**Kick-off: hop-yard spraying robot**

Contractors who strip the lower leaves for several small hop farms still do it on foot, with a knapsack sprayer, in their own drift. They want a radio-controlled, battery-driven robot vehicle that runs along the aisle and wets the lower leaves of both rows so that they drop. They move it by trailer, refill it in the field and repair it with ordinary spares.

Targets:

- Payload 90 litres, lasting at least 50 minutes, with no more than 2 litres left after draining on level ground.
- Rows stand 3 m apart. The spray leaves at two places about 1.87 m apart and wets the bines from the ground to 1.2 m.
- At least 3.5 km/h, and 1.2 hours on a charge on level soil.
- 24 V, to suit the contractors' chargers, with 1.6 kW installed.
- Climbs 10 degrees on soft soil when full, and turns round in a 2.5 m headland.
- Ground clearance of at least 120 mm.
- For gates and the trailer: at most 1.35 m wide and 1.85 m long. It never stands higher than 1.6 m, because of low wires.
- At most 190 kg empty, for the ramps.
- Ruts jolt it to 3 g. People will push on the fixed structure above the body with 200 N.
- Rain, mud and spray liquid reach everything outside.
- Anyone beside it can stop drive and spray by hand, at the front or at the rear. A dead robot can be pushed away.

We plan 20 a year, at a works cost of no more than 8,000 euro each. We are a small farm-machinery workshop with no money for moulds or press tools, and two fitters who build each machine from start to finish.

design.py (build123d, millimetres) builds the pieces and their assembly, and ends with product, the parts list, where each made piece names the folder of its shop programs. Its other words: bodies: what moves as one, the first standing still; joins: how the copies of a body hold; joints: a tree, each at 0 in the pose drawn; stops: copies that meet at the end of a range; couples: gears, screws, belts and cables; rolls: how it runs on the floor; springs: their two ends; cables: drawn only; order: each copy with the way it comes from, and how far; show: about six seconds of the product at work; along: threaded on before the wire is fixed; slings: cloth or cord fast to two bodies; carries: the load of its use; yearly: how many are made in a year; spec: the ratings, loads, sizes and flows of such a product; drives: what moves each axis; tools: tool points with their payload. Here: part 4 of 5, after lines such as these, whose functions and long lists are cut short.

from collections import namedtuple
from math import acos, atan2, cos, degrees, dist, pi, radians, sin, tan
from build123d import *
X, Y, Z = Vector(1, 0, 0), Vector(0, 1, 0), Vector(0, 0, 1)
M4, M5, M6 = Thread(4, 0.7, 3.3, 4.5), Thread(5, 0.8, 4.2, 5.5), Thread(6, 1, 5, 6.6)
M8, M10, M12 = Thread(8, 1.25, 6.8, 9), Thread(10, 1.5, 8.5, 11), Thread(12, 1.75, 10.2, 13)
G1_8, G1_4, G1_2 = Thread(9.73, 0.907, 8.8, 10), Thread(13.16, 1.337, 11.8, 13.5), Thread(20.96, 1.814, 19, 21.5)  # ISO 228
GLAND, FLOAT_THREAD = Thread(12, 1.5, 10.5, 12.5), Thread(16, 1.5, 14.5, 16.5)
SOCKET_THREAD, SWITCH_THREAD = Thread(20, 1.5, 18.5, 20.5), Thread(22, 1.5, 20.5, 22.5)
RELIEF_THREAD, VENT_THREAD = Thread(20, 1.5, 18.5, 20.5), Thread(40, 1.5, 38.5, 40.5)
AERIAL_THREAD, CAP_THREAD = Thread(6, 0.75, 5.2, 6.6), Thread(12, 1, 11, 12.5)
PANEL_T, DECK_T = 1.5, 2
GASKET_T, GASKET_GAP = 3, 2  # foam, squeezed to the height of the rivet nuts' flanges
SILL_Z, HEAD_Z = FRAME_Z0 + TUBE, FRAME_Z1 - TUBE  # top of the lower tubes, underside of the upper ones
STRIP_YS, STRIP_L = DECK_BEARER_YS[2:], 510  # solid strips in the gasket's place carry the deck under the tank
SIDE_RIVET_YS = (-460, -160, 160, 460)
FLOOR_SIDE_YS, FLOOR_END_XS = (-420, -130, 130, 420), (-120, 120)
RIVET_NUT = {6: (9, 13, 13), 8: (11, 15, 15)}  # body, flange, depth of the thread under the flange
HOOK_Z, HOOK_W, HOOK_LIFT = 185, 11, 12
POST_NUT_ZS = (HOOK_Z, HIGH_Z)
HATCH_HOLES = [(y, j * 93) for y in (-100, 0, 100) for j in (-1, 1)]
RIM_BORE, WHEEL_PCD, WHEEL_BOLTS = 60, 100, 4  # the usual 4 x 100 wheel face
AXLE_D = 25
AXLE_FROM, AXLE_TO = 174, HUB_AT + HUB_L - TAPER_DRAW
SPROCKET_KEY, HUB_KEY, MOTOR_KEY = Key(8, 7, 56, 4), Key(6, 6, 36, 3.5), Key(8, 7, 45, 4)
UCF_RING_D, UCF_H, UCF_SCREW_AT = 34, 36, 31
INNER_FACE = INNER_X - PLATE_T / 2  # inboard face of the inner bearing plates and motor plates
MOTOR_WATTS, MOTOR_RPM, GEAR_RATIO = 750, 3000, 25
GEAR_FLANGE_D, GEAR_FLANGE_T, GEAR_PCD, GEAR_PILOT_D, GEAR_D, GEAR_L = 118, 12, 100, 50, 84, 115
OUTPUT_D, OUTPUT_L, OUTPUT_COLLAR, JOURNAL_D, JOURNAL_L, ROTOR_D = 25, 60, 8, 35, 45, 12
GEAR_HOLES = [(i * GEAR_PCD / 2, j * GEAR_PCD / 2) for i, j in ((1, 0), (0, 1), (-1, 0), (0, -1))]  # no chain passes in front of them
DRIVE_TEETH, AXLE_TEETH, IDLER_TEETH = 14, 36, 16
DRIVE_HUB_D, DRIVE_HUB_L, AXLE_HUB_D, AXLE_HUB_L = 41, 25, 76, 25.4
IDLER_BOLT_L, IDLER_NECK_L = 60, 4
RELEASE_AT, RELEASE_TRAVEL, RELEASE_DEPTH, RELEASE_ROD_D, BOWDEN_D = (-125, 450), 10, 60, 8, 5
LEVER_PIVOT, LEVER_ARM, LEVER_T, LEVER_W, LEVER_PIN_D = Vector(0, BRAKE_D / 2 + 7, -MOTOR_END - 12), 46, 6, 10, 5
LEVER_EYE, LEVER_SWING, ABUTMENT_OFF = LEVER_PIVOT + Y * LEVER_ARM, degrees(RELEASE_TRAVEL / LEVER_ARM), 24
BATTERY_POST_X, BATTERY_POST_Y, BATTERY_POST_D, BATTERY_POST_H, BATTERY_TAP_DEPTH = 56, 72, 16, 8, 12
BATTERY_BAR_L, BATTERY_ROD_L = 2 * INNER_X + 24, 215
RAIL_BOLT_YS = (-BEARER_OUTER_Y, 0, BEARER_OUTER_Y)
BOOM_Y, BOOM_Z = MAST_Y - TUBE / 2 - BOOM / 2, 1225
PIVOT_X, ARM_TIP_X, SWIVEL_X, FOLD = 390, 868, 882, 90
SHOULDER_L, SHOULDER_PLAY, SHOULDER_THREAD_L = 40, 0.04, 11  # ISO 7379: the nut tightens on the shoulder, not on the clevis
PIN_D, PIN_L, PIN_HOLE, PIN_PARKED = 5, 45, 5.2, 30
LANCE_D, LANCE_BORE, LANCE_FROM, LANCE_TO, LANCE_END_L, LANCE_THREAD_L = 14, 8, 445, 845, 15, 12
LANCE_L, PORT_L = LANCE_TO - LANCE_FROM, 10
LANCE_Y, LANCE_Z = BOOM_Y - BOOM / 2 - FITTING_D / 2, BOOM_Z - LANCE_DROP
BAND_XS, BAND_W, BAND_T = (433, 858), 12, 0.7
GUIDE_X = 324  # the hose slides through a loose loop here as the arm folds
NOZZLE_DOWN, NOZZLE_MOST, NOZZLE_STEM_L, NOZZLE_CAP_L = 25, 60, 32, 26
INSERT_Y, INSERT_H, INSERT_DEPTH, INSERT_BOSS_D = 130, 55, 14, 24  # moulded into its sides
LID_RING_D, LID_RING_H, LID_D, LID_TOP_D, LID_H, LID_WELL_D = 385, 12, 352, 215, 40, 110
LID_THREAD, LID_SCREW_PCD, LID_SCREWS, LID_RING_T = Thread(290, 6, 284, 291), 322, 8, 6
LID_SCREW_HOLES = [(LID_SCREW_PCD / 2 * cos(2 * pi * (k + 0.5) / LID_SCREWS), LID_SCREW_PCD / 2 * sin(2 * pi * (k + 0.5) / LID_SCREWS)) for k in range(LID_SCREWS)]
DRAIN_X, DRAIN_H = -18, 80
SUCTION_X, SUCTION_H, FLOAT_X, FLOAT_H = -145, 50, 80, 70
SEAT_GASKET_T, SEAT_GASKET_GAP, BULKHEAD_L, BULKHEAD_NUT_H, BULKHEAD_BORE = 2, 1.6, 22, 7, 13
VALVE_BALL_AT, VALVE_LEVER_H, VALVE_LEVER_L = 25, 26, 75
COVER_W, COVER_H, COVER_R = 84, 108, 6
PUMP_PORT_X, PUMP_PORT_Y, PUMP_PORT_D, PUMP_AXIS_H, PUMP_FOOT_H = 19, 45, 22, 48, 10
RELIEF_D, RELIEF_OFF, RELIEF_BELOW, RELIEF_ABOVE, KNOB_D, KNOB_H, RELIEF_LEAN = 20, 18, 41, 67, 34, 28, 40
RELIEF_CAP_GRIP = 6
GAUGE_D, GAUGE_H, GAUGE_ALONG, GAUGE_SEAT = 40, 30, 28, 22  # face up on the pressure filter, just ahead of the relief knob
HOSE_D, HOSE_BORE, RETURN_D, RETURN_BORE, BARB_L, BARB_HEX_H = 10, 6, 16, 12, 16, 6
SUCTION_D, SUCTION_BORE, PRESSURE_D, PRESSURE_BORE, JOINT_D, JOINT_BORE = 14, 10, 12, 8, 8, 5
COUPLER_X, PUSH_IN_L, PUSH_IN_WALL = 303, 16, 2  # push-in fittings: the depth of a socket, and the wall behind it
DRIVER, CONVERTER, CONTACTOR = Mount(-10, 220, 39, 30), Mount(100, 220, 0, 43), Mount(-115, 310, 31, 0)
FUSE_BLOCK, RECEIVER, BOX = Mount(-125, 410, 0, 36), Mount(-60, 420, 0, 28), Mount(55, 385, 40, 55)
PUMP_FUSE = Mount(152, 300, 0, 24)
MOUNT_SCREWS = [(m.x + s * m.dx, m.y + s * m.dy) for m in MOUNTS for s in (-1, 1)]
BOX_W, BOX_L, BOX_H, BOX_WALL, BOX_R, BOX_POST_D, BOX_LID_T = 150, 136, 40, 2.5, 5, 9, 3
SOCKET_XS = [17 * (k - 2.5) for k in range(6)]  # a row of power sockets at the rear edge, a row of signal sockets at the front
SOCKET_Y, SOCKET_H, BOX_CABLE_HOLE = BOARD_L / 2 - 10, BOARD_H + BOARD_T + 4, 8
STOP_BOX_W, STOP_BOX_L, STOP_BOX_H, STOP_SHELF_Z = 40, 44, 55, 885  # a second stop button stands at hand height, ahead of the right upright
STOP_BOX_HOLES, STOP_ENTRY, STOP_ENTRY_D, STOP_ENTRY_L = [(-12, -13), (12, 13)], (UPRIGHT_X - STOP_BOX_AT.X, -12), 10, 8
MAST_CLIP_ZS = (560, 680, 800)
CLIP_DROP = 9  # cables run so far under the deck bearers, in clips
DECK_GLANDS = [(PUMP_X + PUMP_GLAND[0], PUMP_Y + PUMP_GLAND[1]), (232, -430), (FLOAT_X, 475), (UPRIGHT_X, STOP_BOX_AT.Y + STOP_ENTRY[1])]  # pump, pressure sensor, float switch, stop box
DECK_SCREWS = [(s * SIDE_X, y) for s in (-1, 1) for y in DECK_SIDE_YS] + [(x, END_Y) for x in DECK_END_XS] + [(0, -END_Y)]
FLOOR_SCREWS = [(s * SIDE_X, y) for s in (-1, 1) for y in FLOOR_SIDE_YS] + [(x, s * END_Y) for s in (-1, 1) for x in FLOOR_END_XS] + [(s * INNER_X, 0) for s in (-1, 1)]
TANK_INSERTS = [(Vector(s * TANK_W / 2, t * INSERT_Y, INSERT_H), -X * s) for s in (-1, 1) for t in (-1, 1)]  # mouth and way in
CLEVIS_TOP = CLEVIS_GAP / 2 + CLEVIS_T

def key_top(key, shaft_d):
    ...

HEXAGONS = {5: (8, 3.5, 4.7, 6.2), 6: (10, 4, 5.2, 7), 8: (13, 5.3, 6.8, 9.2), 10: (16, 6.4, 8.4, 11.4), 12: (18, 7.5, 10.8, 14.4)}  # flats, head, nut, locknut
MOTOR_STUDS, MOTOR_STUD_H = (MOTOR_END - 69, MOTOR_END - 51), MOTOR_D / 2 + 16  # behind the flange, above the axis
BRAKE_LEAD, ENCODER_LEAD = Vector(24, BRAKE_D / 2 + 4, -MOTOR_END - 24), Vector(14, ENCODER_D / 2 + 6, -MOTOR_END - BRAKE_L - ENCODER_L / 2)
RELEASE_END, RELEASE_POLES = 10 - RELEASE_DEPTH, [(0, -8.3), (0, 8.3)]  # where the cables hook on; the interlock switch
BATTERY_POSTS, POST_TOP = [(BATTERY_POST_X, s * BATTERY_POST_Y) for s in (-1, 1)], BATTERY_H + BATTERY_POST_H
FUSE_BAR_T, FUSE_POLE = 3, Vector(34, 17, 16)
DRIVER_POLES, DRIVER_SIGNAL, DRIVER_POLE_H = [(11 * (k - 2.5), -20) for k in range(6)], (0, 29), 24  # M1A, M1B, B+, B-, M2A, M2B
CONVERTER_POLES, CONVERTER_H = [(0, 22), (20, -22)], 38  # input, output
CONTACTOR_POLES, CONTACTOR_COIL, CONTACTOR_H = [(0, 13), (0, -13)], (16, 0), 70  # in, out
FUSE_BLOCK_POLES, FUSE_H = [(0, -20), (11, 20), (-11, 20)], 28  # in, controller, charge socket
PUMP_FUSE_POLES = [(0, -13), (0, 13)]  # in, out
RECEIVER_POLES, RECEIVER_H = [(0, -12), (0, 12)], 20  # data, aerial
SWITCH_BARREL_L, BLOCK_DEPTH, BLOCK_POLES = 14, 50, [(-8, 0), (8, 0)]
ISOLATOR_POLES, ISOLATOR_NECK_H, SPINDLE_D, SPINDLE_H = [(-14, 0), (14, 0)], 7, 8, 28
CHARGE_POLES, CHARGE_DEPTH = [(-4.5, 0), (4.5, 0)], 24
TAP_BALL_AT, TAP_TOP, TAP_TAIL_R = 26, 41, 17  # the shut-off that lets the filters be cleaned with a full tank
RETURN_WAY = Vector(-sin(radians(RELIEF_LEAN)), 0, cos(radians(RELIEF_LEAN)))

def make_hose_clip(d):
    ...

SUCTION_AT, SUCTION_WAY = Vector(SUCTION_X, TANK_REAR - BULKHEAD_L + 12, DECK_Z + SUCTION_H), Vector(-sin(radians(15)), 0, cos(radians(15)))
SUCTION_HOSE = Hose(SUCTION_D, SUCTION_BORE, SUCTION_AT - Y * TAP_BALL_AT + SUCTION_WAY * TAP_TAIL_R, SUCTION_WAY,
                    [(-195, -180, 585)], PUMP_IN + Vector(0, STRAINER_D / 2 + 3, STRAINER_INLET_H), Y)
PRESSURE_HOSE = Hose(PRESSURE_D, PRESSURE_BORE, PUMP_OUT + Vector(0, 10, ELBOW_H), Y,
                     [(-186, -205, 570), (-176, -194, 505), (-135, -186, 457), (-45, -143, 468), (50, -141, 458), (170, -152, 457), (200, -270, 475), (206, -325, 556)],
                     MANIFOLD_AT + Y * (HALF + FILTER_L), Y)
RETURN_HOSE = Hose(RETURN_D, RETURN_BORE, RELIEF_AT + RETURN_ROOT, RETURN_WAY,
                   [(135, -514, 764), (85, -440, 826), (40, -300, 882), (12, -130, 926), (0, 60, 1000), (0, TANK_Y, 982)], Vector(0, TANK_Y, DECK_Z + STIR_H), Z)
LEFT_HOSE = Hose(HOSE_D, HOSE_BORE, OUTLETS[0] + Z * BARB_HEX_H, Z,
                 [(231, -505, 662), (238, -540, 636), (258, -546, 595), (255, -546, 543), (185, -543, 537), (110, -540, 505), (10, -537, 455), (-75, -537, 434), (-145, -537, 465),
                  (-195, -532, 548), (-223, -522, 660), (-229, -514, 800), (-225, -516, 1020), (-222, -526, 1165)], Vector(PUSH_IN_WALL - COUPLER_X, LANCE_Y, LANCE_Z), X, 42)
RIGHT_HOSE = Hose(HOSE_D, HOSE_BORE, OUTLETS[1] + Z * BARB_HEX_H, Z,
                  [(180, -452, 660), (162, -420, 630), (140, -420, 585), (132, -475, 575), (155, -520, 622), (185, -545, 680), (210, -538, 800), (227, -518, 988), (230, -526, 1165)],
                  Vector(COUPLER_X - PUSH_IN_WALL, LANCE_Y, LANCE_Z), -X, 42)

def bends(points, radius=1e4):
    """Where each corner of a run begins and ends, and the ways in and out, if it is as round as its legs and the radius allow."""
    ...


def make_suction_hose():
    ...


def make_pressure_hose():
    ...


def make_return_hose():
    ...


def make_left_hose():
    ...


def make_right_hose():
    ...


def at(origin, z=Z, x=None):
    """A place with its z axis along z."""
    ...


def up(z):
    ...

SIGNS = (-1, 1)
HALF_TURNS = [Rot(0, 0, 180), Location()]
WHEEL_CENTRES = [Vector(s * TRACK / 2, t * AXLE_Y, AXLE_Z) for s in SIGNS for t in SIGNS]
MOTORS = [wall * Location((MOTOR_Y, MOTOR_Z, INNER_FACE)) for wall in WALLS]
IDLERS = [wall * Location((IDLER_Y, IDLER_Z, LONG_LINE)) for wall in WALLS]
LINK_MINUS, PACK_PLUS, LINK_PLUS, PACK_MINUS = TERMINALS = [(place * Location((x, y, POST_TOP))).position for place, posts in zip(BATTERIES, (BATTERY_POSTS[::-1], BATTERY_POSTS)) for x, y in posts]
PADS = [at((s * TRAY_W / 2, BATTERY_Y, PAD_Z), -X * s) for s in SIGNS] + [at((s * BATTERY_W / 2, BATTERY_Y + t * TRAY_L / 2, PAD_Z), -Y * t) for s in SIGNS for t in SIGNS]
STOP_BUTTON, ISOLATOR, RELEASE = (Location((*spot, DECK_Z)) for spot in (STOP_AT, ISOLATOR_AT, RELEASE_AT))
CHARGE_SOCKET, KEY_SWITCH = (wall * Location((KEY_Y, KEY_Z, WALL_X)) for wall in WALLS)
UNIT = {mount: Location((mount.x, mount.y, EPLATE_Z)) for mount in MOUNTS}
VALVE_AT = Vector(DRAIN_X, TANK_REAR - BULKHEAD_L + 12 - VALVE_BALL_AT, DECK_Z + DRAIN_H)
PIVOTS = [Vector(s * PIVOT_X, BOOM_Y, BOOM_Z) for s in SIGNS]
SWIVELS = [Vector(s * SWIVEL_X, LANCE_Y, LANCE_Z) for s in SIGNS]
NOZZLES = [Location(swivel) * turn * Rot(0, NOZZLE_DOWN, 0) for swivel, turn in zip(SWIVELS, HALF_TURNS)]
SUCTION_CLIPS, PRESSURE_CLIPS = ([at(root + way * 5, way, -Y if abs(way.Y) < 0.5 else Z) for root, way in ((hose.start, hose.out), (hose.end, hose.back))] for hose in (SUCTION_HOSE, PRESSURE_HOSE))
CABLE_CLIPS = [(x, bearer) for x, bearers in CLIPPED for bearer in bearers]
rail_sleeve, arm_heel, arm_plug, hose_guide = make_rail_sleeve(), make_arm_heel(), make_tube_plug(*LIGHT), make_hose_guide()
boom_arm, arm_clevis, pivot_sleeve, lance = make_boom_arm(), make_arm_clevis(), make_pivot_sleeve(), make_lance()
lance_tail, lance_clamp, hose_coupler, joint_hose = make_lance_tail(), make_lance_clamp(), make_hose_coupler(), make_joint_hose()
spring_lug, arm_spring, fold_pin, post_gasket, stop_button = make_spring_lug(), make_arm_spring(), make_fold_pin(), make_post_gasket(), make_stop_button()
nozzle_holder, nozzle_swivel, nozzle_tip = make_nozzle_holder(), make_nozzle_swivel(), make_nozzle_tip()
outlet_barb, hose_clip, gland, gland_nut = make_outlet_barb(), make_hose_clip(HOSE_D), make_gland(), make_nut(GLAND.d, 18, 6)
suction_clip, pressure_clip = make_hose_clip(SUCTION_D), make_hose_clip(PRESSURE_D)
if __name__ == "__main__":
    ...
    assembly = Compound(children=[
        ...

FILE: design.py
        *[at(pivot + Vector(-s * PIN_PARKED, 0, CLEVIS_TOP), Z, Y) * fold_pin for s, pivot in zip(SIGNS, PIVOTS)],  # Fold pin
        *[at((s * LANCE_FROM, LANCE_Y, LANCE_Z), X * s) * lance for s in SIGNS],  # Lance
        *[at((s * LANCE_FROM, LANCE_Y, LANCE_Z), X * s) * lance_tail for s in SIGNS],  # Lance tail
        *[Location((s * BAND_XS[0], BOOM_Y, BOOM_Z)) * lance_clamp for s in SIGNS],  # Inner lance clamp
        *[Location((s * BAND_XS[1], BOOM_Y, BOOM_Z)) * lance_clamp for s in SIGNS],  # Outer lance clamp
        *[Location(swivel) * turn * nozzle_holder for swivel, turn in zip(SWIVELS, HALF_TURNS)],  # Nozzle holder
        *[place * nozzle_swivel for place in NOZZLES],  # Nozzle swivel
        *[place * at(X * NOZZLE_STEM_L, X, Z) * nozzle_tip for place in NOZZLES],  # Nozzle tip

        Location(SUCTION_HOSE.start) * make_suction_hose(),  # Suction hose-1
        Location(PRESSURE_HOSE.start) * make_pressure_hose(),  # Pressure hose-1
        Location(RETURN_HOSE.start) * make_return_hose(),  # Return hose-1
        Location(LEFT_HOSE.start) * make_left_hose(),  # Left hose-1
        Location(RIGHT_HOSE.start) * make_right_hose(),  # Right hose-1
        *[at((s * COUPLER_X, LANCE_Y, LANCE_Z), X * s) * hose_coupler for s in SIGNS],  # Hose coupler
        *[Location((s * (COUPLER_X + PUSH_IN_WALL), LANCE_Y, LANCE_Z)) * turn * joint_hose for s, turn in zip(SIGNS, HALF_TURNS)],  # Joint hose
        *[Location((s * GUIDE_X, BOOM_Y, BOOM_Z)) * hose_guide for s in SIGNS],  # Hose guide
        *[place * suction_clip for place in SUCTION_CLIPS],  # Suction clip
        *[place * pressure_clip for place in PRESSURE_CLIPS],  # Pressure clip
        *[at(hose.start + Z * 5, Z, -Y) * hose_clip for hose in (LEFT_HOSE, RIGHT_HOSE)],  # Hose clip
        at(RETURN_HOSE.start + RETURN_WAY * 5, RETURN_WAY, -Y) * make_hose_clip(RETURN_D),  # Return clip-1
    ])


# ---------------------------------------------------------------- the product

YELLOW, BLACK, FRAME_GREY = "#d4ca28 paint", "#1b1c1e paint", "#3a3d40 paint"
STEEL, SHEET, BAR = "mild steel S235", "aluminium 5052-H32", "aluminium 6061-T6"
MADE = {
    **{name: (STEEL, FRAME_GREY) for name in ("Corner post", "Bottom side tube", "Top side tube", "Bottom end tube", "Top end tube", "Inner rail", "Floor bearer",
                                              "Deck bearer", "Outer bearing plate", "Inner bearing plate", "Motor plate", "Battery tray", "Battery bar")},
    **{name: (SHEET, YELLOW) for name in ("Floor pan", "Left panel", "Right panel", "Rear panel", "Front panel", "Side hatch", "Deck")},
    **{name: (STEEL, BLACK) for name in ("Deck rail", "Rail sleeve", "Upright", "Top bar", "Crossbar", "Mast foot", "Manifold shelf", "Stop shelf", "Cradle angle", "Tank keeper",
                                         "Boom centre", "Crush sleeve", "Boom clamp plate", "Arm clevis", "Arm heel", "Boom arm", "Spring lug")},
    "Arm spring": ("stainless steel 304", "stainless steel"),
    "Axle": ("alloy steel 42CrMo4", "zinc steel"),
    **{name: ("steel C45", "zinc steel") for name in ("Hub", "End washer", "Idler spacer")},
    "Deck strip": (SHEET, "aluminium"),
    "Electronics plate": (BAR, "aluminium"),
    "Lance": (BAR, "black anodised"),
    "Pivot sleeve": ("brass C360", "brass"),
    **{name: ("foam", "black foam") for name in ("Deck gasket", "Hatch gasket", "Post gasket", "Battery pad")},
    "Manifold": ("acetal (POM)", "black plastic"),
    "Pump cover": ("ASA", "#c9cacb plastic"),
    "Controller box": ("PETG", "grey plastic"),
    "Controller lid": ("PETG", "grey plastic"),
    "Controller board": ("FR4", "green plastic"),
}
# Screws in tapped holes, rivet nuts and clinch nuts are set with thread locker, and pipe threads with sealant; neither is drawn
STANDARD = {
    **{name: "ISO7380 M6x12" for name in ("Floor screw", "Plate screw", "Hatch screw", "Deck screw")},
    "End screw": "ISO4017 M6x16", "Panel washer": "ISO7089 M6", "Hook screw": "ISO4762 M6x12", "Shelf screw": "ISO4762 M4x12",
    "Ring screw": "ISO7380 M5x20", "Ring nut": "ISO7040 M5", "Board screw": "TAPPING 2.9x9.5", "Lid screw": "TAPPING 2.9x9.5",
    "Rivet": "RIVET 4x3.5",  # a closed blind rivet, drawn as a solid one
    "Clinch nut": "CLINCH M4", "Cable gland": "GLAND M12", "Terminal bolt": "ISO4017 M6x10",
    "Ring set screw": "ISO4026 M6x6", "Drive set screw": "ISO4026 M5x6",
    "Bearing bolt": "ISO4017 M10x35", "Bearing washer": "ISO7089 M10", "Bearing nut": "ISO7040 M10",
    "End bolt": "ISO4017 M10x25", "Wheel bolt": "ISO4017 M10x16", "Motor bolt": "ISO4017 M8x18", "Motor washer": "ISO7089 M8",
    "Idler washer": "ISO7089 M12", "Idler nut": "ISO7040 M12",
    "Battery rod": f"ROD M6x{BATTERY_ROD_L}", "Rod nut": "ISO4032 M6", "Bar washer": "ISO7089 M6", "Bar nut": "ISO7040 M6", "Unit screw": "ISO4762 M4x8",
    "Socket nut": "ISO4035 M20x1.5", "Gland nut": "ISO4035 M12x1.5", "Aerial nut": "ISO4035 M6x0.75", "Float nut": "ISO4035 M16x1.5",
    "Rail bolt": "ISO4017 M8x45", "Foot bolt": "ISO4017 M6x20", "Foot washer": "ISO7089 M6",
    "Pump screw": "ISO4762 M4x16", "Cover screw": "ISO10642 M4x10", "Manifold screw": "ISO4762 M5x45", "Boom screw": "ISO7380 M6x55",
    "Pivot washer": "ISO7089 M8", "Pivot nut": "ISO7040 M6", "Keeper bolt": "ISO4017 M8x18",
}
FASTENER_FINISH = {
    **{name: YELLOW for name in ("Deck screw", "Hook screw", "Hatch screw", "Rivet")},
    **{name: "blackened steel" for name in ("Boom screw", "Rail bolt", "Keeper bolt", "Manifold screw")},
    **{name: "stainless steel" for name in ("Ring screw", "Ring nut", "Float nut", "Pump screw", "Cover screw")},  # A4, where the spray liquid wets them
}


def thread(male, size, start, end):
    start, end = (Z * p if isinstance(p, (int, float)) else Vector(p) for p in (start, end))
    return {"male": male, "d": size.d, "pitch": size.pitch, "from": list(start), "to": list(end)}


def male(*where):
    return thread(True, *where)


def female(*where):
    return thread(False, *where)


def bought(name, material, finish, grams, *threads, **more):
    return {"bought": name, "material": material, "finish": finish, "grams": grams, **({"threads": list(threads)} if threads else {}), **more}


def hose_piece(name, finish, grams, d=HOSE_D):
    return bought(name, "TPU", finish, grams, tube=d)


WHEEL = "wheel 19x7-8, tubeless chevron tyre on a pressed steel rim"
FLANGE_UNIT = "flange bearing unit UCF205 with triple-lip seals"
GEARMOTOR = (f"planetary gearbox motor 24 V {MOTOR_WATTS} W {MOTOR_RPM} rpm, {GEAR_RATIO}:1, on taper roller bearings for 4 kN radial at 55 mm, "
             "with 2.5 N m spring brake, hand release and Hall encoder")
AXLE_SPROCKET = f"sprocket 08B-1 {AXLE_TEETH} teeth, hardened, with taper bush 1610, bore 25"
BRAKE_RELEASE = "locking pull handle for two Bowden cables, with interlock switch 24 V 10 A"
IDLER = "idler sprocket 08B-1 16 teeth on a sealed ball bearing"
MOTOR_DRIVER = "two-channel motor driver 24 V, 2 x 60 A, 120 A peak"
BALL_VALVE = "ball valve G1/2 with lever and hose tail"
ANGLE_VALVE = "angle ball valve G1/2 female x 10 with wing handle"
GLYCERINE_GAUGE = "pressure gauge 40, 0 to 6 bar, glycerine filled, G1/8 at the back"
PUMP = "diaphragm pump 12 V 90 W, fan-cooled for continuous duty, 8.3 l/min, pressure switch 4.1 bar, FKM valves"
RELIEF = "relief valve G1/4, 1 to 5 bar"
SWIVEL = "swivel nozzle holder G1/4 with friction joint and anti-drip valve"
KNOB_SEAT, CAP_SEAT = (RELIEF_ABOVE, RELIEF_ABOVE + KNOB_H), (RELIEF_CAP_GRIP - RELIEF_BELOW, -RELIEF_BELOW)
SWITCH_BARREL, BLOCK_NUT = male(SWITCH_THREAD, 0, -SWITCH_BARREL_L), female(SWITCH_THREAD, -DECK_T, -SWITCH_BARREL_L - 2)
BOUGHT = {
    "Rivet nut M6": bought("blind rivet nut M6, flat head, knurled, closed end", "steel", "zinc steel", 4, female(M6, GASKET_GAP, -RIVET_NUT[6][2])),
    "Rivet nut M8": bought("blind rivet nut M8, flat head, knurled, closed end", "steel", "zinc steel", 7, female(M8, GASKET_GAP, -RIVET_NUT[8][2])),
    "Flush nut": bought("blind rivet nut M6, countersunk head, knurled, closed end", "steel", "zinc steel", 4, female(M6, 0, -RIVET_NUT[6][2])),
    **{name: bought("heavy washer DIN 7349 8.4x21x4", "steel", "blackened steel", 9) for name in ("Rail washer", "Keeper washer")},
    "Vent": bought("hooded vent M40 with gauze", "PA6", "black plastic", 20, male(VENT_THREAD, 0, -12)),
    "Vent nut": bought("back nut M40", "PA6", "black plastic", 5, female(VENT_THREAD, 0, 7)),
    "Cable clip": bought("self-adhesive cable clip 8", "PA6", "black plastic", 1),
    "Box grommet": bought("slit membrane grommet for cables 3 to 6.4", "rubber EPDM", "black rubber", 1),
    "Lid grommet": bought("push-in grommet 16 x 25 x 3", "rubber EPDM", "black rubber", 3),
    "Terminal boot": bought("battery terminal boot", "rubber EPDM", "black rubber", 3),
    "Hose guide": bought("cable tie 4.8 with hose loop", "PA6", "black plastic", 1, flexible=True),
    "Arm plug": bought("ribbed plug for square tube 20 x 1.5", "LDPE", "black plastic", 2),
    "Tube plug": bought("ribbed plug for square tube 25 x 2", "LDPE", "black plastic", 4),
    "Tyre": bought(WHEEL, "rubber NR", "#48464a rubber", 4600),
    "Rim": bought(WHEEL, "steel DC01", "#dcdad4 paint", 2300),
    "Bearing housing": bought(FLANGE_UNIT, "cast iron", "#3f6b52 paint", 620),
    "Bearing ring": bought(FLANGE_UNIT, "bearing steel 100Cr6", "steel", 140, female(M6, (0, UCF_RING_D / 2, UCF_SCREW_AT), (0, AXLE_D / 2, UCF_SCREW_AT))),  # one of its two set screws is drawn
    "Sprocket key": bought("parallel key DIN 6885 A 8x7x56", "steel C45", "steel", 24),
    "Hub key": bought("parallel key DIN 6885 A 6x6x36", "steel C45", "steel", 10),
    "Motor key": bought("parallel key DIN 6885 A 8x7x45", "steel C45", "steel", 19),
    "Axle sprocket": bought(AXLE_SPROCKET, "steel C45", "blackened steel", 1070),
    "Taper bush": bought(AXLE_SPROCKET, "cast iron", "blackened steel", 360),
    "Drive sprocket": bought(f"sprocket 08B-1 {DRIVE_TEETH} teeth, hardened, 25 long, bore 25 with keyway", "steel C45", "blackened steel", 210,
                             female(M5, (DRIVE_HUB_D / 2, 0, DRIVE_HUB_L / 2), (key_top(MOTOR_KEY, OUTPUT_D), 0, DRIVE_HUB_L / 2))),
    "Idler sprocket": bought(IDLER, "steel C45", "blackened steel", 170),
    "Idler ring": bought(IDLER, "bearing steel 100Cr6", "steel", 30),
    "Idler bolt": bought("cup head bolt M12x60 with short square neck, class 8.8", "steel", "zinc steel", 70, male(M12, -IDLER_NECK_L, -IDLER_BOLT_L)),
    "Long chain": bought("roller chain ISO 606 08B-1, 90 links with joining link", "steel", "steel", 790),
    "Short chain": bought("roller chain ISO 606 08B-1, 72 links with joining link", "steel", "steel", 630),
    "Gearbox": bought(GEARMOTOR, "aluminium", "aluminium", 1500, *[female(M8, (x, y, 0), (x, y, -GEAR_FLANGE_T)) for x, y in GEAR_HOLES]),
    "Gearbox output": bought(GEARMOTOR, "steel", "steel", 1300),
    "Motor stator": bought(GEARMOTOR, "steel", "black paint", 2900),
    "Motor rotor": bought(GEARMOTOR, "steel", "copper", 2000),
    "Motor brake": bought(GEARMOTOR, "steel", "zinc steel", 850),
    "Motor encoder": bought(GEARMOTOR, "PA6", "black plastic", 50),
    "Brake lever": bought(GEARMOTOR, "steel", "zinc steel", 25),
    "Release guide": bought(BRAKE_RELEASE, "zinc", "chrome", 110, SWITCH_BARREL),
    "Release handle": bought(BRAKE_RELEASE, "stainless steel 304", "black plastic", 60),
    "Release nut": bought("back nut M22x1.5", "brass CW617N", "nickel", 18, female(SWITCH_THREAD, 0, 6)),
    "Battery": bought("sealed lead battery 12 V 50 Ah", "ABS", "#2b2d30 plastic", 14500, *[female(M6, (x, y, POST_TOP), (x, y, POST_TOP - BATTERY_TAP_DEPTH)) for x, y in BATTERY_POSTS]),
    "Driver heat sink": bought(MOTOR_DRIVER, "aluminium", "aluminium", 150),
    "Motor driver": bought(MOTOR_DRIVER, "FR4", "#1d6b45 plastic", 100),
    "Pump converter": bought("sealed DC converter 24 V to 12 V 240 W", "aluminium", "aluminium", 300),
    "Contactor": bought("contactor 24 V 150 A with precharge resistor", "PBT-GF30", "black plastic", 320),
    "Main fuse": bought("battery terminal fuse 58 V 100 A in its covered holder", "PA6", "red plastic", 70),  # its cover is not drawn
    "Fuse block": bought("blade fuse block 32 V with two fuses 10 A", "PA6", "black plastic", 60),
    "Pump fuse": bought("blade fuse 32 V 10 A in its holder", "PA6", "black plastic", 25),
    "Radio receiver": bought("radio receiver 868 MHz 5 V with failsafe and telemetry", "ABS", "blue plastic", 20),
    "Aerial": bought("stub aerial 868 MHz, panel mount", "TPU", "black plastic", 15, male(AERIAL_THREAD, 0, -9)),
    "Stop button": bought("emergency stop button head 22 mm, latching", "PA6", "red plastic", 40, SWITCH_BARREL),
    "Key switch": bought("key switch head 22 mm", "zinc", "chrome", 60, SWITCH_BARREL),
    "Stop contacts": bought("switch contact block 24 V 10 A, normally closed, with mounting collar", "PA6", "dark grey plastic", 35, BLOCK_NUT),
    "Stop box": bought("slim emergency stop box IP66 with switch contact block 24 V 10 A, normally closed", "PA6", "black plastic", 80, BLOCK_NUT,
                       *[female(M4, (x, y, -STOP_BOX_H), (x, y, 10 - STOP_BOX_H)) for x, y in STOP_BOX_HOLES]),
    "Key contacts": bought("switch contact block 24 V 10 A, normally open, with mounting collar", "PA6", "dark grey plastic", 35, BLOCK_NUT),
    "Isolator knob": bought("isolator knob 22 mm", "PA6", "red plastic", 30, female(SWITCH_THREAD, 0, ISOLATOR_NECK_H + 1)),
    "Isolator switch": bought("battery isolator switch 48 V 150 A", "PA6", "black plastic", 130, male(SWITCH_THREAD, -DECK_T, ISOLATOR_NECK_H)),
    "Charge socket": bought("charge socket 24 V 10 A, two poles, with cap", "zinc", "chrome", 35, male(SOCKET_THREAD, 0, -16)),
    "Tank": bought("sprayer tank 90 l, rotomoulded, with four M8 inserts, mouth and outlets cut", "HDPE", "#202226 plastic", 5200,
                   *[female(M8, mouth, mouth + way * INSERT_DEPTH) for mouth, way in TANK_INSERTS]),
    "Ring gasket": bought("gasket for the ring of tank lid 355", "rubber EPDM", "black rubber", 50),
    "Lid ring": bought("ring for tank lid 355", "PP", "#3a3f48 plastic", 420, female(LID_THREAD, LID_RING_H, -12)),
    "Ring washer": bought("bonded sealing washer M5", "stainless steel 316", "stainless steel", 0.5),  # its rubber lip is not drawn
    "Tank lid": bought("vented screw lid 355 with lip seal, for tanks", "PP", "#3a3f48 plastic", 480, male(LID_THREAD, LID_RING_H, -8)),
    "Drain connector": bought("tank connector G1/2 with long dip tube", "PP", "black plastic", 22, male(G1_2, 0, BULKHEAD_L)),
    "Suction connector": bought("tank connector G1/2 with dip tube", "PP", "black plastic", 20, male(G1_2, 0, BULKHEAD_L)),
    "Bulkhead gasket": bought("flat gasket 21x33x2 FKM", "rubber FKM", "black rubber", 2),
    "Bulkhead nut": bought("back nut G1/2", "PP", "black plastic", 4, female(G1_2, 0, BULKHEAD_NUT_H)),
    "Float switch": bought("side-mounted float switch 24 V, M16", "PP", "black plastic", 25, male(FLOAT_THREAD, 0, BULKHEAD_L)),
    "Float gasket": bought("flat gasket 16x28x2 FKM", "rubber FKM", "black rubber", 2),
    "Drain valve": bought(BALL_VALVE, "brass CW617N", "nickel", 150, female(G1_2, (-VALVE_BALL_AT, 0, 0), (12 - VALVE_BALL_AT, 0, 0))),
    "Valve ball": bought(BALL_VALVE, "brass CW617N", "chrome", 35),
    "Valve lever": bought(BALL_VALVE, "stainless steel 304", "#b8252c paint", 25),
    "Suction valve": bought(ANGLE_VALVE, "PP", "black plastic", 20, female(G1_2, 0, 12)),
    "Suction tap": bought(ANGLE_VALVE, "PP", "black plastic", 10),
    "Pump motor": bought(PUMP, "steel", "black paint", 2150),
    "Pump head": bought(PUMP, "PP", "#c9cacb plastic", 700, *[female(G1_4, (x, PUMP_PORT_Y, COVER_H), (x, PUMP_PORT_Y, COVER_H - PORT_L - 1)) for x in (-PUMP_PORT_X, PUMP_PORT_X)]),
    "Suction strainer": bought("suction strainer 30 mesh, G1/4 x 10", "PP", "#b9bcc0 plastic", 35, male(G1_4, 0, -PORT_L)),
    "Pump elbow": bought("hose elbow G1/4 x 8", "PP", "white plastic", 6, male(G1_4, 0, -PORT_L)),
    "Pressure filter": bought("line filter 50 mesh, G1/4 x 8, with gauge port", "PP", "black plastic", 32, male(G1_4, 0, -PORT_L),
                              female(G1_8, (0, -GAUGE_SEAT, GAUGE_ALONG), (0, 9 - GAUGE_SEAT, GAUGE_ALONG))),
    "Pressure gauge": bought(GLYCERINE_GAUGE, "stainless steel 304", "black plastic", 70, male(G1_8, 0, -8)),
    "Gauge dial": bought(GLYCERINE_GAUGE, "aluminium", "white paint", 3),
    "Pressure sensor": bought("pressure sensor 5 V, 0 to 10 bar, G1/4", "stainless steel 304", "black plastic", 55, male(G1_4, 0, -PORT_L)),
    "Outlet barb": bought("hose tail G1/8 x 6", "brass CW617N", "brass", 12, male(G1_8, 0, -8)),
    "Gallery plug": bought("sealing plug G1/8", "PP", "black plastic", 2, male(G1_8, 0, -7)),
    "Relief valve": bought(RELIEF, "PP", "white plastic", 70, male(G1_4, Y * RELIEF_OFF, Y * (RELIEF_OFF + PORT_L)), male(RELIEF_THREAD, *KNOB_SEAT), male(RELIEF_THREAD, *CAP_SEAT)),
    "Relief knob": bought(RELIEF, "PP", "#3a1418 plastic", 15, female(RELIEF_THREAD, *KNOB_SEAT)),
    "Relief cap": bought(RELIEF, "PP", "black plastic", 5, female(RELIEF_THREAD, *CAP_SEAT)),
    "Friction washer": bought("nylon washer 8.4x13x4", "PA6", "white plastic", 1),
    "Pivot bolt": bought("shoulder screw ISO 7379 8x40, M6", "stainless steel 304", "stainless steel", 22, male(M6, -SHOULDER_L, -SHOULDER_L - SHOULDER_THREAD_L)),
    "Fold pin": bought("detent pin 5x45 with ring", "stainless steel 304", "stainless steel", 9),
    "Lance tail": bought("push-in connector G1/4 female x 8", "acetal (POM)", "black plastic", 6, female(G1_4, 0, PORT_L)),
    "Inner lance clamp": bought("worm-drive hose clamp 25-40, black", "stainless steel 304", "blackened steel", 20),
    "Outer lance clamp": bought("worm-drive hose clamp 25-40", "stainless steel 304", "stainless steel", 20),
    "Nozzle holder": bought(SWIVEL, "stainless steel 304", "stainless steel", 70, female(G1_4, X * (LANCE_TO - SWIVEL_X - PORT_L), X * (LANCE_TO - SWIVEL_X))),
    "Nozzle swivel": bought(SWIVEL, "PP", "black plastic", 12, male(CAP_THREAD, X * NOZZLE_STEM_L, X * (NOZZLE_STEM_L + 8))),
    "Nozzle tip": bought("flat fan nozzle 110-02 in its cap, 0.75 l/min at 2.75 bar", "acetal (POM)", "#e0603c plastic", 5, female(CAP_THREAD, 0, 8)),
    "Hose coupler": bought("push-in reducer 10 x 8", "acetal (POM)", "black plastic", 5),
    "Suction hose": hose_piece("polyurethane hose 14 x 10, natural", "#e4e2da plastic", 20, SUCTION_D),
    "Pressure hose": hose_piece("polyurethane hose 12 x 8, natural", "#e4e2da plastic", 65, PRESSURE_D),
    "Return hose": hose_piece("polyurethane hose 16 x 12, clear", "#bfd8ee plastic", 140, RETURN_D),
    "Left hose": hose_piece("polyurethane hose 10 x 6, orange, long", "#e8674a plastic", 90),
    "Right hose": hose_piece("polyurethane hose 10 x 6, orange", "#e8674a plastic", 55),
    "Joint hose": hose_piece("polyurethane hose 8 x 5, black, bend radius 20", "black plastic", 5, JOINT_D),
    "Hose clip": bought("ear clip for hose 10", "stainless steel 304", "stainless steel", 1),
    "Suction clip": bought("ear clip for hose 14", "stainless steel 304", "stainless steel", 2),
    "Pressure clip": bought("ear clip for hose 12", "stainless steel 304", "stainless steel", 1),
    "Return clip": bought("ear clip for hose 16", "stainless steel 304", "stainless steel", 2),
}
PIECES = {
    **{name: {"folder": name.lower().replace(" ", "_"), "material": material, "finish": finish} for name, (material, finish) in MADE.items()},
    **{name: {"bought": size, **({"finish": FASTENER_FINISH[name]} if name in FASTENER_FINISH else {})} for name, size in STANDARD.items()},
    **BOUGHT,
}


def nth(piece, *numbers):
    return [f"{piece}-{n}" for n in numbers]


def run(piece, last, first=1):
    return nth(piece, *range(first, last + 1))


def batch(piece, k, size):
    """The k-th group of that many copies."""
    return run(piece, k * size, (k - 1) * size + 1)


def each(k, *pieces):
    return [f"{piece}-{k}" for piece in pieces]


SIDES = ((1, "left", -1), (2, "right", 1))  # the number of a pair's copy, its name and its sign
WHEELS = ((1, "left rear", -1, -1), (2, "left front", -1, 1), (3, "right rear", 1, -1), (4, "right front", 1, 1))
GEARMOTOR_PARTS = ("Gearbox", "Gearbox output", "Motor stator", "Motor rotor", "Motor brake", "Motor encoder", "Brake lever")
FORWARD = [-1, 0, 0]  # the axis about which a wheel rolls forward

BODIES = {"chassis": ["Corner post-1"], "drain lever": each(1, "Valve ball", "Valve lever"), "suction tap": ["Suction tap-1"], "release handle": ["Release handle-1"]}
JOINTS, COUPLES, STOPS = [], [], []
for k, name, s, t in WHEELS:
    BODIES[f"{name} wheel"] = (each(k, "Axle", "Axle sprocket", "Taper bush", "Sprocket key", "Hub key", "Hub", "End washer", "End bolt", "Rim", "Tyre")
                               + batch("Wheel bolt", k, WHEEL_BOLTS) + nth("Bearing ring", k, k + 4) + nth("Ring set screw", k, k + 4))
    JOINTS.append({"name": f"{name} wheel", "type": "hinge", "on": "chassis", "moves": f"{name} wheel", "at": WHEEL_CENTRES[k - 1], "axis": FORWARD})

for k, side, s in SIDES:
    BODIES[f"{side} gearbox shaft"] = each(k, "Gearbox output", "Motor key") + batch("Drive sprocket", k, 2) + batch("Drive set screw", k, 2)
    BODIES[f"{side} rotor"], BODIES[f"{side} idler"], BODIES[f"{side} brake lever"] = each(k, "Motor rotor"), each(k, "Idler sprocket"), each(k, "Brake lever")
    BODIES[f"{side} arm"] = each(k, "Boom arm", "Arm heel", "Arm plug", "Pivot sleeve", "Lance", "Lance tail", "Inner lance clamp", "Outer lance clamp", "Nozzle holder") + [f"Spring lug-{2 * k}"]
    BODIES[f"{side} nozzle"] = each(k, "Nozzle swivel", "Nozzle tip")
    JOINTS += [{"name": f"{side} {name}", "type": "hinge", "on": "chassis", "moves": f"{side} {name}", "at": place.position, "axis": FORWARD}
               for name, place in (("gearbox shaft", MOTORS[k - 1]), ("rotor", MOTORS[k - 1] * up(-GEAR_L)), ("idler", IDLERS[k - 1]))]
    JOINTS += [
        {"name": f"{side} arm", "type": "hinge", "on": "chassis", "moves": f"{side} arm", "at": PIVOTS[k - 1], "axis": -Z * s, "range": [0, FOLD]},
        {"name": f"{side} brake lever", "type": "hinge", "on": "chassis", "moves": f"{side} brake lever", "at": (MOTORS[k - 1] * Location(LEVER_PIVOT)).position, "axis": -Y * s,
         "range": [0, LEVER_SWING]},
        {"name": f"{side} nozzle", "type": "hinge", "on": f"{side} arm", "moves": f"{side} nozzle", "at": SWIVELS[k - 1], "axis": Y * s,
         "range": [-NOZZLE_DOWN, NOZZLE_MOST - NOZZLE_DOWN], "holds_by": each(k, "Nozzle holder", "Nozzle swivel")},
    ]
    STOPS += [{"joint": f"{side} arm", "at": end, "between": each(k, "Arm heel", "Arm clevis")} for end in (0, FOLD)]
    STOPS += [{"joint": f"{side} nozzle", "at": end, "between": each(k, "Nozzle swivel", "Nozzle holder")} for end in (-NOZZLE_DOWN, NOZZLE_MOST - NOZZLE_DOWN)]
    loops = [(f"Drive sprocket-{2 * k - 1}", f"Long chain-{k}"), (f"Drive sprocket-{2 * k}", f"Short chain-{k}")]
    (rear_sprocket, rear_chain), (front_sprocket, front_chain) = loops[::s]
    COUPLES += [
        {"follows": f"{side} gearbox shaft", "drive": f"{side} rear wheel", "between": [rear_sprocket, f"Axle sprocket-{2 * k - 1}"], "belt": rear_chain},
        {"follows": f"{side} front wheel", "drive": f"{side} gearbox shaft", "between": [f"Axle sprocket-{2 * k}", front_sprocket], "belt": front_chain},
        {"follows": f"{side} idler", "drive": f"{side} gearbox shaft", "between": [f"Idler sprocket-{k}", loops[0][0]], "belt": loops[0][1]},
        {"follows": f"{side} rotor", "drive": f"{side} gearbox shaft", "ratio": GEAR_RATIO, "between": each(k, "Motor rotor", "Gearbox output"), "unit": True},
        {"follows": f"{side} brake lever", "drive": "brake release", "ratio": LEVER_SWING / RELEASE_TRAVEL, "cable": True},
    ]
JOINTS += [
    {"name": "drain", "type": "hinge", "on": "chassis", "moves": "drain lever", "at": VALVE_AT, "axis": Z, "range": [0, 90], "holds_by": each(1, "Drain valve", "Valve ball")},
    {"name": "suction", "type": "hinge", "on": "chassis", "moves": "suction tap", "at": SUCTION_AT - Y * TAP_BALL_AT, "axis": -Y, "range": [0, 90],
     "holds_by": each(1, "Suction valve", "Suction tap")},
    {"name": "brake release", "type": "slide", "on": "chassis", "moves": "release handle", "at": RELEASE.position, "axis": Z, "range": [0, RELEASE_TRAVEL],
     "holds_by": each(1, "Release guide", "Release handle")},
]
STOPS += [{"joint": joint, "at": end, "between": each(1, *pair)} for joint, travel, pair in (
    ("drain", 90, ("Valve lever", "Drain valve")), ("suction", 90, ("Suction tap", "Suction valve")), ("brake release", RELEASE_TRAVEL, ("Release handle", "Release guide"))) for end in (0, travel)]

# Frame and mast are MIG welded in jigs, and coated afterwards.
WELDS = [(f"Corner post-{k}", f"{level} {tube} tube-{(sign + 3) // 2}") for k, _, s, t in WHEELS for level in ("Bottom", "Top") for tube, sign in (("side", s), ("end", t))]
WELDS += [(f"Inner rail-{k}", other) for k in (1, 2) for other in run("Bottom end tube", 2) + run("Floor bearer", 4)]
WELDS += [(f"Top side tube-{k}", other) for k in (1, 2) for other in run("Deck bearer", 5)]
WELDS += [(f"Outer bearing plate-{k}", f"{level} side tube-{(s + 3) // 2}") for k, _, s, t in WHEELS for level in ("Bottom", "Top")]
WELDS += [(f"Inner bearing plate-{k}", other) for k, _, s, t in WHEELS for other in (f"Inner rail-{(s + 3) // 2}", f"Deck bearer-{3 + 2 * t}")]
WELDS += [(f"Motor plate-{k}", other) for k, _, s in SIDES for other in (f"Inner rail-{k}", *nth("Deck bearer", 3, 3 + s))]
WELDS += [("Battery tray-1", other) for other in run("Floor bearer", 2)]
WELDS += [(f"Upright-{k}", other) for k in (1, 2) for other in (*each(k, "Deck rail", "Mast foot"), "Top bar-1", *run("Crossbar", 2))]
WELDS += [(f"Deck rail-{k}", other) for k in (1, 2) for other in run("Cradle angle", 2)]
WELDS += [(sleeve_copy, f"Deck rail-{k}") for k in (1, 2) for sleeve_copy in batch("Rail sleeve", k, len(RAIL_BOLT_YS))] + [each(k, "Arm heel", "Boom arm") for k in (1, 2)]
WELDS += list(zip(run("Spring lug", 4), each(1, "Arm clevis", "Boom arm") + each(2, "Arm clevis", "Boom arm")))
WELDS += [("Manifold shelf-1", "Upright-2"), ("Stop shelf-1", "Upright-2"), *[(copy, "Boom centre-1") for copy in run("Arm clevis", 2) + run("Crush sleeve", 4)]]
RIVET_NUT_HOSTS = (["Top side tube-1"] * 4 + ["Top side tube-2"] * 4 + ["Top end tube-2"] * 3 + ["Top end tube-1"] * 3 + run("Inner rail", 2)
                   + ["Left panel-1"] * len(HATCH_HOLES) + ["Right panel-1"] * len(HATCH_HOLES) + run("Corner post", 4) * len(POST_NUT_ZS))
FLUSH_NUT_HOSTS = ([tube for tube in run("Bottom side tube", 2) for _ in FLOOR_SIDE_YS] + [tube for tube in run("Bottom end tube", 2) for _ in FLOOR_END_XS] + run("Inner rail", 2)
                   + nth("Floor bearer", 3, 4) * 2)
BARBED_ENDS = [("Suction hose-1", "Suction valve-1"), ("Suction hose-1", "Suction strainer-1"), ("Pressure hose-1", "Pump elbow-1"), ("Pressure hose-1", "Pressure filter-1"),
               ("Left hose-1", "Outlet barb-1"), ("Right hose-1", "Outlet barb-2"), ("Return hose-1", "Relief valve-1")]
PUSHED_ENDS = [("Left hose-1", "Hose coupler-1"), ("Right hose-1", "Hose coupler-2"), *[each(k, "Joint hose", fitting) for k in (1, 2) for fitting in ("Hose coupler", "Lance tail")]]
HOSE_CLIPS = run("Suction clip", 2) + run("Pressure clip", 2) + run("Hose clip", 2) + ["Return clip-1"]
JOINS = [[*pair, "weld"] for pair in WELDS]
for piece, hosts in (("Rivet nut M6", RIVET_NUT_HOSTS), ("Flush nut", FLUSH_NUT_HOSTS), ("Rivet nut M8", nth("Deck bearer", 1, 3, 5) * 2)):
    JOINS += [[f"{piece}-{n}", host, "crimp"] for n, host in enumerate(hosts, 1)]  # the bulge behind the wall is not drawn
JOINS += [[nut, "Deck-1", "press"] for nut in run("Clinch nut", 6)]
JOINS += [[*each(k, "Pivot sleeve", "Arm heel"), "glue"] for k in (1, 2)]
JOINS += [[*pair, "glue"] for pair in zip(run("Deck strip", len(STRIP_YS)), nth("Deck bearer", 3, 4, 5))]
JOINS += [[strip, "Battery tray-1", "glue"] for strip in run("Battery pad", len(PADS))]
JOINS += [[f"Post gasket-{k}", "Left panel-1" if s < 0 else "Right panel-1", "glue"] for k, _, s, _ in WHEELS]
CLIP_HOSTS = [f"Deck bearer-{bearer}" for _, bearer in CABLE_CLIPS] + ["Upright-2"] * len(MAST_CLIP_ZS)
JOINS += [[f"Cable clip-{n}", host, "glue"] for n, host in enumerate(CLIP_HOSTS, 1)]
JOINS += [[*each(k, "Taper bush", "Axle"), "clamp"] for k, *_ in WHEELS]
JOINS += [[*each(k, clamp, held), "clamp"] for k in (1, 2) for clamp, fitting in (("Inner lance clamp", "Lance tail"), ("Outer lance clamp", "Nozzle holder")) for held in (fitting, "Boom arm")]
JOINS += [[guide, "Boom centre-1", "tie"] for guide in run("Hose guide", 2)]
# Plugs and hoses grip by an oversize, ribs, barbs or a collet, and are drawn at the size of their seats
JOINS += [[plug, f"Deck rail-{k}", "press"] for k in (1, 2) for plug in batch("Tube plug", k, 2)] + [[*each(k, "Arm plug", "Boom arm"), "press"] for k in (1, 2)]
JOINS += [[*pair, "press"] for pair in zip(run("Terminal boot", 3), nth("Battery", 1, 2, 2))]
JOINS += [[*pair, "press"] for pair in BARBED_ENDS + PUSHED_ENDS] + [[clip, pair[0], "crimp"] for clip, pair in zip(HOSE_CLIPS, BARBED_ENDS)]
JOINS += [[*each(k, "Fold pin", "Arm clevis"), "rests"] for k in (1, 2)]


def put(copies, *moves, **how):
    """A step of assembly; its moves lead from the piece's place outward."""
    step = {"put": [copies] if isinstance(copies, str) else copies, **how}
    if len(moves) == 1:
        return {**step, "from": moves[0].normalized(), "travel": moves[0].length}
    return {**step, "path": list(moves)} if moves else step


def group(name, steps, *moves):
    return [{"group": name, "steps": steps}, put(f"@{name}", *moves)]


ORDER = [put(run("Corner post", 4))]
ORDER += [put(f"Bottom side tube-{k}", X * (60 * s)) for k, _, s in SIDES] + [put(f"Bottom end tube-{k}", Y * (60 * s)) for k, _, s in SIDES]
ORDER += [put(run("Inner rail", 2), Z * 350), put(run("Floor bearer", 4), Z * 350), put("Battery tray-1", Z * 350)]
ORDER += [put(run("Top side tube", 2), Z * 60), put(run("Top end tube", 2), Z * 60), put(run("Deck bearer", 5), Z * 60)]
for k, _, s in SIDES:
    ORDER += [put(batch("Inner bearing plate", k, 2) + [f"Motor plate-{k}"], X * (200 * s)), put(batch("Outer bearing plate", k, 2), X * (40 * s))]
ORDER += [put(run("Rivet nut M6", 14) + run("Rivet nut M8", 6), Z * 30), put(nth("Rivet nut M6", 15, 16), Z * 320)]
ORDER += [put(run("Flush nut", len(FLOOR_SCREWS)), Z * -30), put(run("Flush nut", len(FLUSH_NUT_HOSTS), len(FLOOR_SCREWS) + 1), Z * 320)]
POST_NUTS = {k: [f"Rivet nut M6-{n}" for n, host in enumerate(RIVET_NUT_HOSTS, 1) if host in batch("Corner post", k, 2)] for k, _, _ in SIDES}  # two for hooks, two for bolts
ORDER += [put(POST_NUTS[k][:2], X * (30 * s)) for k, _, s in SIDES]
ORDER += [put("Floor pan-1", Z * -40), put(run("Floor screw", len(FLOOR_SCREWS)), Z * -30)]
for k, side, s in SIDES:
    out = X * s
    ORDER += [
        put(each(k, *GEARMOTOR_PARTS), out * -66, Y * (550 * s)), put(batch("Motor washer", k, 4), out * 200), put(batch("Motor bolt", k, 4), out * 200),
        put(f"Motor key-{k}", Z * 10, out * 200), *[put(copy, out * 200) for copy in batch("Drive sprocket", k, 2)], put(batch("Drive set screw", k, 2), Z * 180),
        put(f"Idler bolt-{k}", out * -65, Y * (-500 * s)), put(f"Idler spacer-{k}", out * 200), put(each(k, "Idler ring", "Idler sprocket"), out * 200),
        put(f"Idler washer-{k}", out * 200), put(f"Idler nut-{k}", out * 200),
        put(f"{side.capitalize()} panel-1", out * 40), put(batch("Rivet", k, 2 * len(SIDE_RIVET_YS)), out * 30),
        put([f"Rivet nut M6-{n}" for n, host in enumerate(RIVET_NUT_HOSTS, 1) if host == f"{side.capitalize()} panel-1"] + POST_NUTS[k][2:], out * 30),
        put(batch("Post gasket", k, 2), out * 30), put(batch("Hook screw", k, 2), out * 30), put(f"Vent-{k + 2}", out * 30), put(f"Vent nut-{k + 2}", out * -30, Z * -40, Y * 60, Z * 130),
    ]
for k, _, s, t in WHEELS:
    out, end = X * s, Y * (300 * t)
    ORDER += [
        put(each(k, "Bearing housing", "Bearing ring"), out * -45, end), put(batch("Bearing washer", k, 4), out * 30), put(batch("Bearing bolt", k, 4), out * 60),
        put(batch("Bearing nut", k, 4), out * -30, end), put(batch("Bearing bolt", k + 4, 4), out * 40, end), put(each(k, "Axle sprocket", "Taper bush"), Z * 10, end),
        *group(f"axle {k}", [put(f"Axle-{k}"), put(f"Sprocket key-{k}", Z * 30)], out * (INNER_FACE - AXLE_TO - 5), end),
        put(each(k + 4, "Bearing housing", "Bearing ring"), out * -42, end), put(batch("Bearing nut", k + 4, 4), out * -30, end), put(nth("Ring set screw", k, k + 4), Z * 230),
        put(f"Hub key-{k}", Z * 30), put(f"Hub-{k}", out * 70), put(f"End washer-{k}", out * 30), put(f"End bolt-{k}", out * 40),
    ]
ORDER += [put(chain, in_place="opened") for chain in run("Long chain", 2) + run("Short chain", 2)]
ORDER += group("electronics", [
    put("Electronics plate-1"), put(each(1, "Driver heat sink", "Motor driver"), Z * 60),
    put(each(1, "Pump converter", "Contactor", "Fuse block", "Pump fuse", "Radio receiver", "Controller box"), Z * 90), put(run("Unit screw", len(MOUNT_SCREWS)), Z * 90),
    put("Controller board-1", Z * 80), put(run("Board screw", 4), Z * 80)], Y * 400)
ORDER += [
    put(run("Plate screw", 4), Z * 320), put(run("Box grommet", 2 * len(SOCKET_XS)), Z * 320), put("Controller lid-1", Z * 40, Y * 250), put(run("Lid screw", 4), Z * 320),
    put(run("Battery pad", len(PADS)), Z * 40, Y * -500), put(run("Battery rod", 2), Z * 320), put(run("Rod nut", 2), Z * 320),
    *[put(copy, Z * 30, Y * -450) for copy in run("Battery", 2)], put("Battery bar-1", Z * 120), put(run("Bar washer", 2), Z * 120), put(run("Bar nut", 2), Z * 120),
    put("Main fuse-1", Z * 120), put(run("Terminal bolt", 4), Z * 120), put(run("Terminal boot", 3), Z * 120),
    put("Key switch-1", X * 40), put("Key contacts-1", X * -30, Z * 120), put("Charge socket-1", X * -40), put("Socket nut-1", X * 40, Z * 120),
    put(run("Cable clip", len(CABLE_CLIPS)), Y * 40, Z * 60),
    *[step for k, _, s in SIDES for step in (put(f"Hatch gasket-{k}", X * (30 * s)), put(f"Side hatch-{k}", X * (30 * s)), put(batch("Hatch screw", k, len(HATCH_HOLES)), X * (30 * s)))],
    *[step for k, _, s, t in WHEELS for step in (put(each(k, "Rim", "Tyre"), X * (150 * s)), put(batch("Wheel bolt", k, WHEEL_BOLTS), X * (120 * s)))],
    put(run("Deck strip", len(STRIP_YS)), Z * 60), put("Deck gasket-1", Z * 60),
    *group("deck", [put("Deck-1"), put(run("Clinch nut", 6), Z * -20), put(run("Cable gland", len(DECK_GLANDS)) + each(1, "Aerial", "Stop button"), Z * 30),
                    put(each(1, "Release guide", "Release handle"), Z * 80),
                    put(run("Gland nut", len(DECK_GLANDS)) + each(1, "Aerial nut", "Stop contacts", "Isolator switch", "Release nut"), Z * -80), put("Isolator knob-1", Z * 40)], Z * 80),
    put(run("Deck screw", len(DECK_SCREWS)), Z * 40),
    *group("front panel", [put("Front panel-1"), put(run("Vent", 2), Y * 50), put(run("Vent nut", 2), Y * -60)], Z * -HOOK_LIFT, Y * 100),
    put("Rear panel-1", Z * -HOOK_LIFT, Y * -100), *[put(batch(piece, k, 2), X * (30 * s)) for k, _, s in SIDES for piece in ("Panel washer", "End screw")],
    *group("mast", [put("Upright-1"), put(run("Crossbar", 2), Y * -50), put("Upright-2", Y * -50), put("Top bar-1", Z * 50), put(each(1, "Manifold shelf", "Stop shelf"), Y * 60),
                    put(run("Mast foot", 2), Y * -50), put(run("Deck rail", 2), Z * -50), put(run("Rail sleeve", 6), Z * 40), put(run("Cradle angle", 2), Z * -50),
                    put(nth("Tube plug", 1, 3), Y * -30), put(nth("Tube plug", 2, 4), Y * 30)], Z * 160),
    put(run("Foot washer", 2), Z * 40), put(run("Foot bolt", 2), Z * 40),
    put("Stop box-1", Z * 40), put(run("Shelf screw", 2), Z * -30), put("Stop button-2", Z * 40), put(run("Cable clip", len(CLIP_HOSTS), len(CABLE_CLIPS) + 1), Y * 40),
]
TANK_FITTINGS = ((each(1, "Bulkhead gasket", "Drain connector"), Y, DRAIN_X), (("Bulkhead gasket-2", "Suction connector-1"), Y, SUCTION_X), (each(1, "Float gasket", "Float switch"), -Y, FLOAT_X))
TANK_STEPS = [put("Tank-1")] + [put(copy, way * 200, Vector(-x, 0, 150), Z * 300) for copies, way, x in TANK_FITTINGS for copy in copies]  # through the mouth
ORDER += group("tank", [
    *TANK_STEPS, put(run("Bulkhead nut", 2), Y * -40), put("Float nut-1", Y * 40), put(each(1, "Drain valve", "Valve ball", "Valve lever"), Y * -40), put(each(1, "Suction valve", "Suction tap"), Y * -40),
    put("Ring gasket-1", Z * 40), put("Lid ring-1", Z * 40), put(run("Ring screw", LID_SCREWS), Z * 40),
    *[put(copy, Z * -25, Vector(-x, -y), Z * 80) for k, (x, y) in enumerate(LID_SCREW_HOLES, 1) for copy in each(k, "Ring washer", "Ring nut")],
    put("Tank lid-1", Z * 40), put("Lid grommet-1", Z * 40)], Z * 200)
ORDER += [put(f"Tank keeper-{k}", X * (30 * s), Z * 60) for k, _, s in SIDES] + [put(run("Rail washer", 6), Z * 60), put(run("Rail bolt", 6), Z * 80)]
ORDER += [put(batch(piece, k, 2), X * (60 * s)) for k, _, s in SIDES for piece in ("Keeper washer", "Keeper bolt")]
ORDER += [
    put(each(1, "Pump motor", "Pump head"), Z * 150), put(run("Pump screw", 4), Z * 150), put(each(1, "Suction strainer", "Pump elbow"), Z * 60),
    *group("manifold", [put("Manifold-1"), put("Gallery plug-1", X * -30), put("Pressure filter-1", Y * 30), put(each(1, "Relief valve", "Relief knob", "Relief cap"), Y * -30),
                        put(["Pressure sensor-1", *run("Outlet barb", 2)], Z * 120), put(each(1, "Pressure gauge", "Gauge dial"), Z * 60)], Y * -150),
    put(run("Manifold screw", 2), Z * 80),
]
BOOM_STEPS = [put("Boom centre-1"), put(run("Crush sleeve", 4), Y * -30), put(run("Arm clevis", 2), Y * 40), put(nth("Spring lug", 1, 3), Y * 40)]
for k, side, s in SIDES:
    out = X * s
    BOOM_STEPS += group(f"{side} arm", [
        put(f"Boom arm-{k}"), put(f"Arm heel-{k}", out * -30), put(f"Spring lug-{2 * k}", Y * 40), put(f"Pivot sleeve-{k}", Z * 40), put(f"Arm plug-{k}", out * 30),
        put(f"Inner lance clamp-{k}", out * -70), put(f"Outer lance clamp-{k}", out * 40),
        *group(f"{side} lance", [put(f"Lance-{k}"), put(f"Lance tail-{k}", out * -30), put(each(k, "Nozzle holder", "Nozzle swivel"), out * 30),
                                 put(f"Nozzle tip-{k}", Vector(s * cos(radians(NOZZLE_DOWN)), 0, -sin(radians(NOZZLE_DOWN))) * 30)], out * 470)], out * 60)
    BOOM_STEPS += [put(batch("Friction washer", k, 2), Y * -40), put(f"Pivot washer-{k}", Z * 30), put(f"Pivot bolt-{k}", Z * 60), put(f"Pivot nut-{k}", Z * -30),
                   put(f"Arm spring-{k}", Z * 40), put(f"Fold pin-{k}", Z * 60)]
ORDER += group("boom", BOOM_STEPS, Y * -100) + [put(run("Boom clamp plate", 2), Y * 40), put(run("Boom screw", 4), Y * -80)]
ORDER += [put(hose, in_place="threaded") for hose in each(1, "Suction hose", "Pressure hose", "Return hose", "Left hose", "Right hose")]
ORDER += [put(f"Hose coupler-{k}", X * (s * (PUSH_IN_L + 1)) + Z * 2, Y * -40) for k, _, s in SIDES]  # the hose's end is lifted past the clevis
ORDER += [put(run("Joint hose", 2), in_place="threaded"), put(run("Hose guide", 2), in_place="tied")]
ORDER += [put(HOSE_CLIPS, in_place="opened")]  # each is slipped over its hose beforehand and crimped here
ORDER += [put("Pump cover-1", Z * 200), put(run("Cover screw", 2), Z * 150)]


def lead(d, colour, *points, bend=3.5, ends=("chassis", "chassis")):
    """A cable along straight runs, with bends of so many diameters; its ends lie on the bodies named, and the rest on the chassis."""
    points = [Vector(p) for p in points]
    through = [[ends[0], points[0], (points[1] - points[0]).normalized()]]
    for begin, way_in, finish, way_out in bends(points, bend * d):
        through += [["chassis", begin, way_in], ["chassis", finish, way_out]]
    through.append([ends[1], points[-1], (points[-1] - points[-2]).normalized()])
    return {"d": d, "finish": f"{colour} rubber", "through": through}


def arch(d, colour, start, z, *way):
    """A cable that rises from a terminal to the height z, runs level through the places (x, y) and comes down on the last terminal."""
    *places, end = way
    return lead(d, colour, start, (start.X, start.Y, z), *[(x, y, z) for x, y in places], (end.X, end.Y, z), end)


def poles(place, spots, z):
    return [(place * Location((x, y, z))).position for x, y in spots]


M1A, M1B, B_PLUS, B_MINUS, M2A, M2B, DRIVER_IN = poles(UNIT[DRIVER], DRIVER_POLES + [DRIVER_SIGNAL], DRIVER_POLE_H)
CONVERTER_IN, CONVERTER_OUT = poles(UNIT[CONVERTER], CONVERTER_POLES, CONVERTER_H)
CONTACTOR_IN, CONTACTOR_OUT, COIL = poles(UNIT[CONTACTOR], CONTACTOR_POLES + [CONTACTOR_COIL], CONTACTOR_H)
BLOCK_IN, BLOCK_CONTROL, BLOCK_CHARGE = poles(UNIT[FUSE_BLOCK], FUSE_BLOCK_POLES, FUSE_H)
PUMP_FUSE_IN, PUMP_FUSE_OUT = poles(UNIT[PUMP_FUSE], PUMP_FUSE_POLES, FUSE_H)
RECEIVER_DATA, RECEIVER_AERIAL = poles(UNIT[RECEIVER], RECEIVER_POLES, RECEIVER_H)
J_SUPPLY, J_STOP, J_COIL, J_RIGHT_BRAKE, J_LEFT_BRAKE, J_PUMP = poles(UNIT[BOX], [(x, -SOCKET_Y) for x in SOCKET_XS], SOCKET_H)
J_RECEIVER, J_DRIVER, J_RIGHT_ENCODER, J_LEFT_ENCODER, J_FLOAT, J_PRESSURE = poles(UNIT[BOX], [(x, SOCKET_Y) for x in SOCKET_XS], SOCKET_H)
LEFT_STUDS, RIGHT_STUDS = ([(place * Location((0, MOTOR_STUD_H, -back))).position for back in MOTOR_STUDS] for place in MOTORS)
(LEFT_BRAKE, LEFT_ENCODER), (RIGHT_BRAKE, RIGHT_ENCODER) = ([(place * Location(spot)).position for spot in (BRAKE_LEAD, ENCODER_LEAD)] for place in MOTORS)
LEFT_EYE, RIGHT_EYE = ((place * Location(LEVER_EYE - Z * (LEVER_W / 2))).position for place in MOTORS)
RIGHT_HOOK, LEFT_HOOK = poles(RELEASE, [(s * (BOWDEN_D / 2 + 0.1), 0) for s in SIGNS], RELEASE_END)
INTERLOCK_IN, INTERLOCK_OUT = poles(RELEASE, RELEASE_POLES, -RELEASE_DEPTH - 4)
STOP_POLES, KEY_POLES = (poles(place, BLOCK_POLES, -BLOCK_DEPTH) for place in (STOP_BUTTON, KEY_SWITCH))
ISOLATOR_OUT, ISOLATOR_IN = poles(ISOLATOR, ISOLATOR_POLES, -BLOCK_DEPTH)
CHARGE_MINUS, CHARGE_PLUS = poles(CHARGE_SOCKET, CHARGE_POLES, -CHARGE_DEPTH)
BOX_REAR, BOX_FRONT = BOX.y - BOX_L / 2 - 22, DECK_GLANDS[2][1]  # where the cables turn up outside the box
LANE_Z, UNDER_LANES = HEAD_Z - CLIP_DROP, HEAD_Z - CLIP_DROP - 12
FUSE_OUT, BOLT_HEAD = PACK_PLUS + FUSE_POLE, Z * HEXAGONS[6][1]


def from_socket(d, colour, socket, z, *points, aside=0):
    """A cable that leaves the controller box, rises to the height z and goes on through points; one of two figures lies at that height."""
    y = BOX_FRONT if socket.Y > BOX.y else BOX_REAR
    x = socket.X + aside
    return lead(d, colour, socket + X * aside, (x, y, socket.Z), (x, y, z), *[(*p, z) if isinstance(p, tuple) and len(p) == 2 else p for p in points])


def over(point):
    return [(point.X, point.Y), point]


def under(point, z):
    return [(point.X, point.Y, z), point]
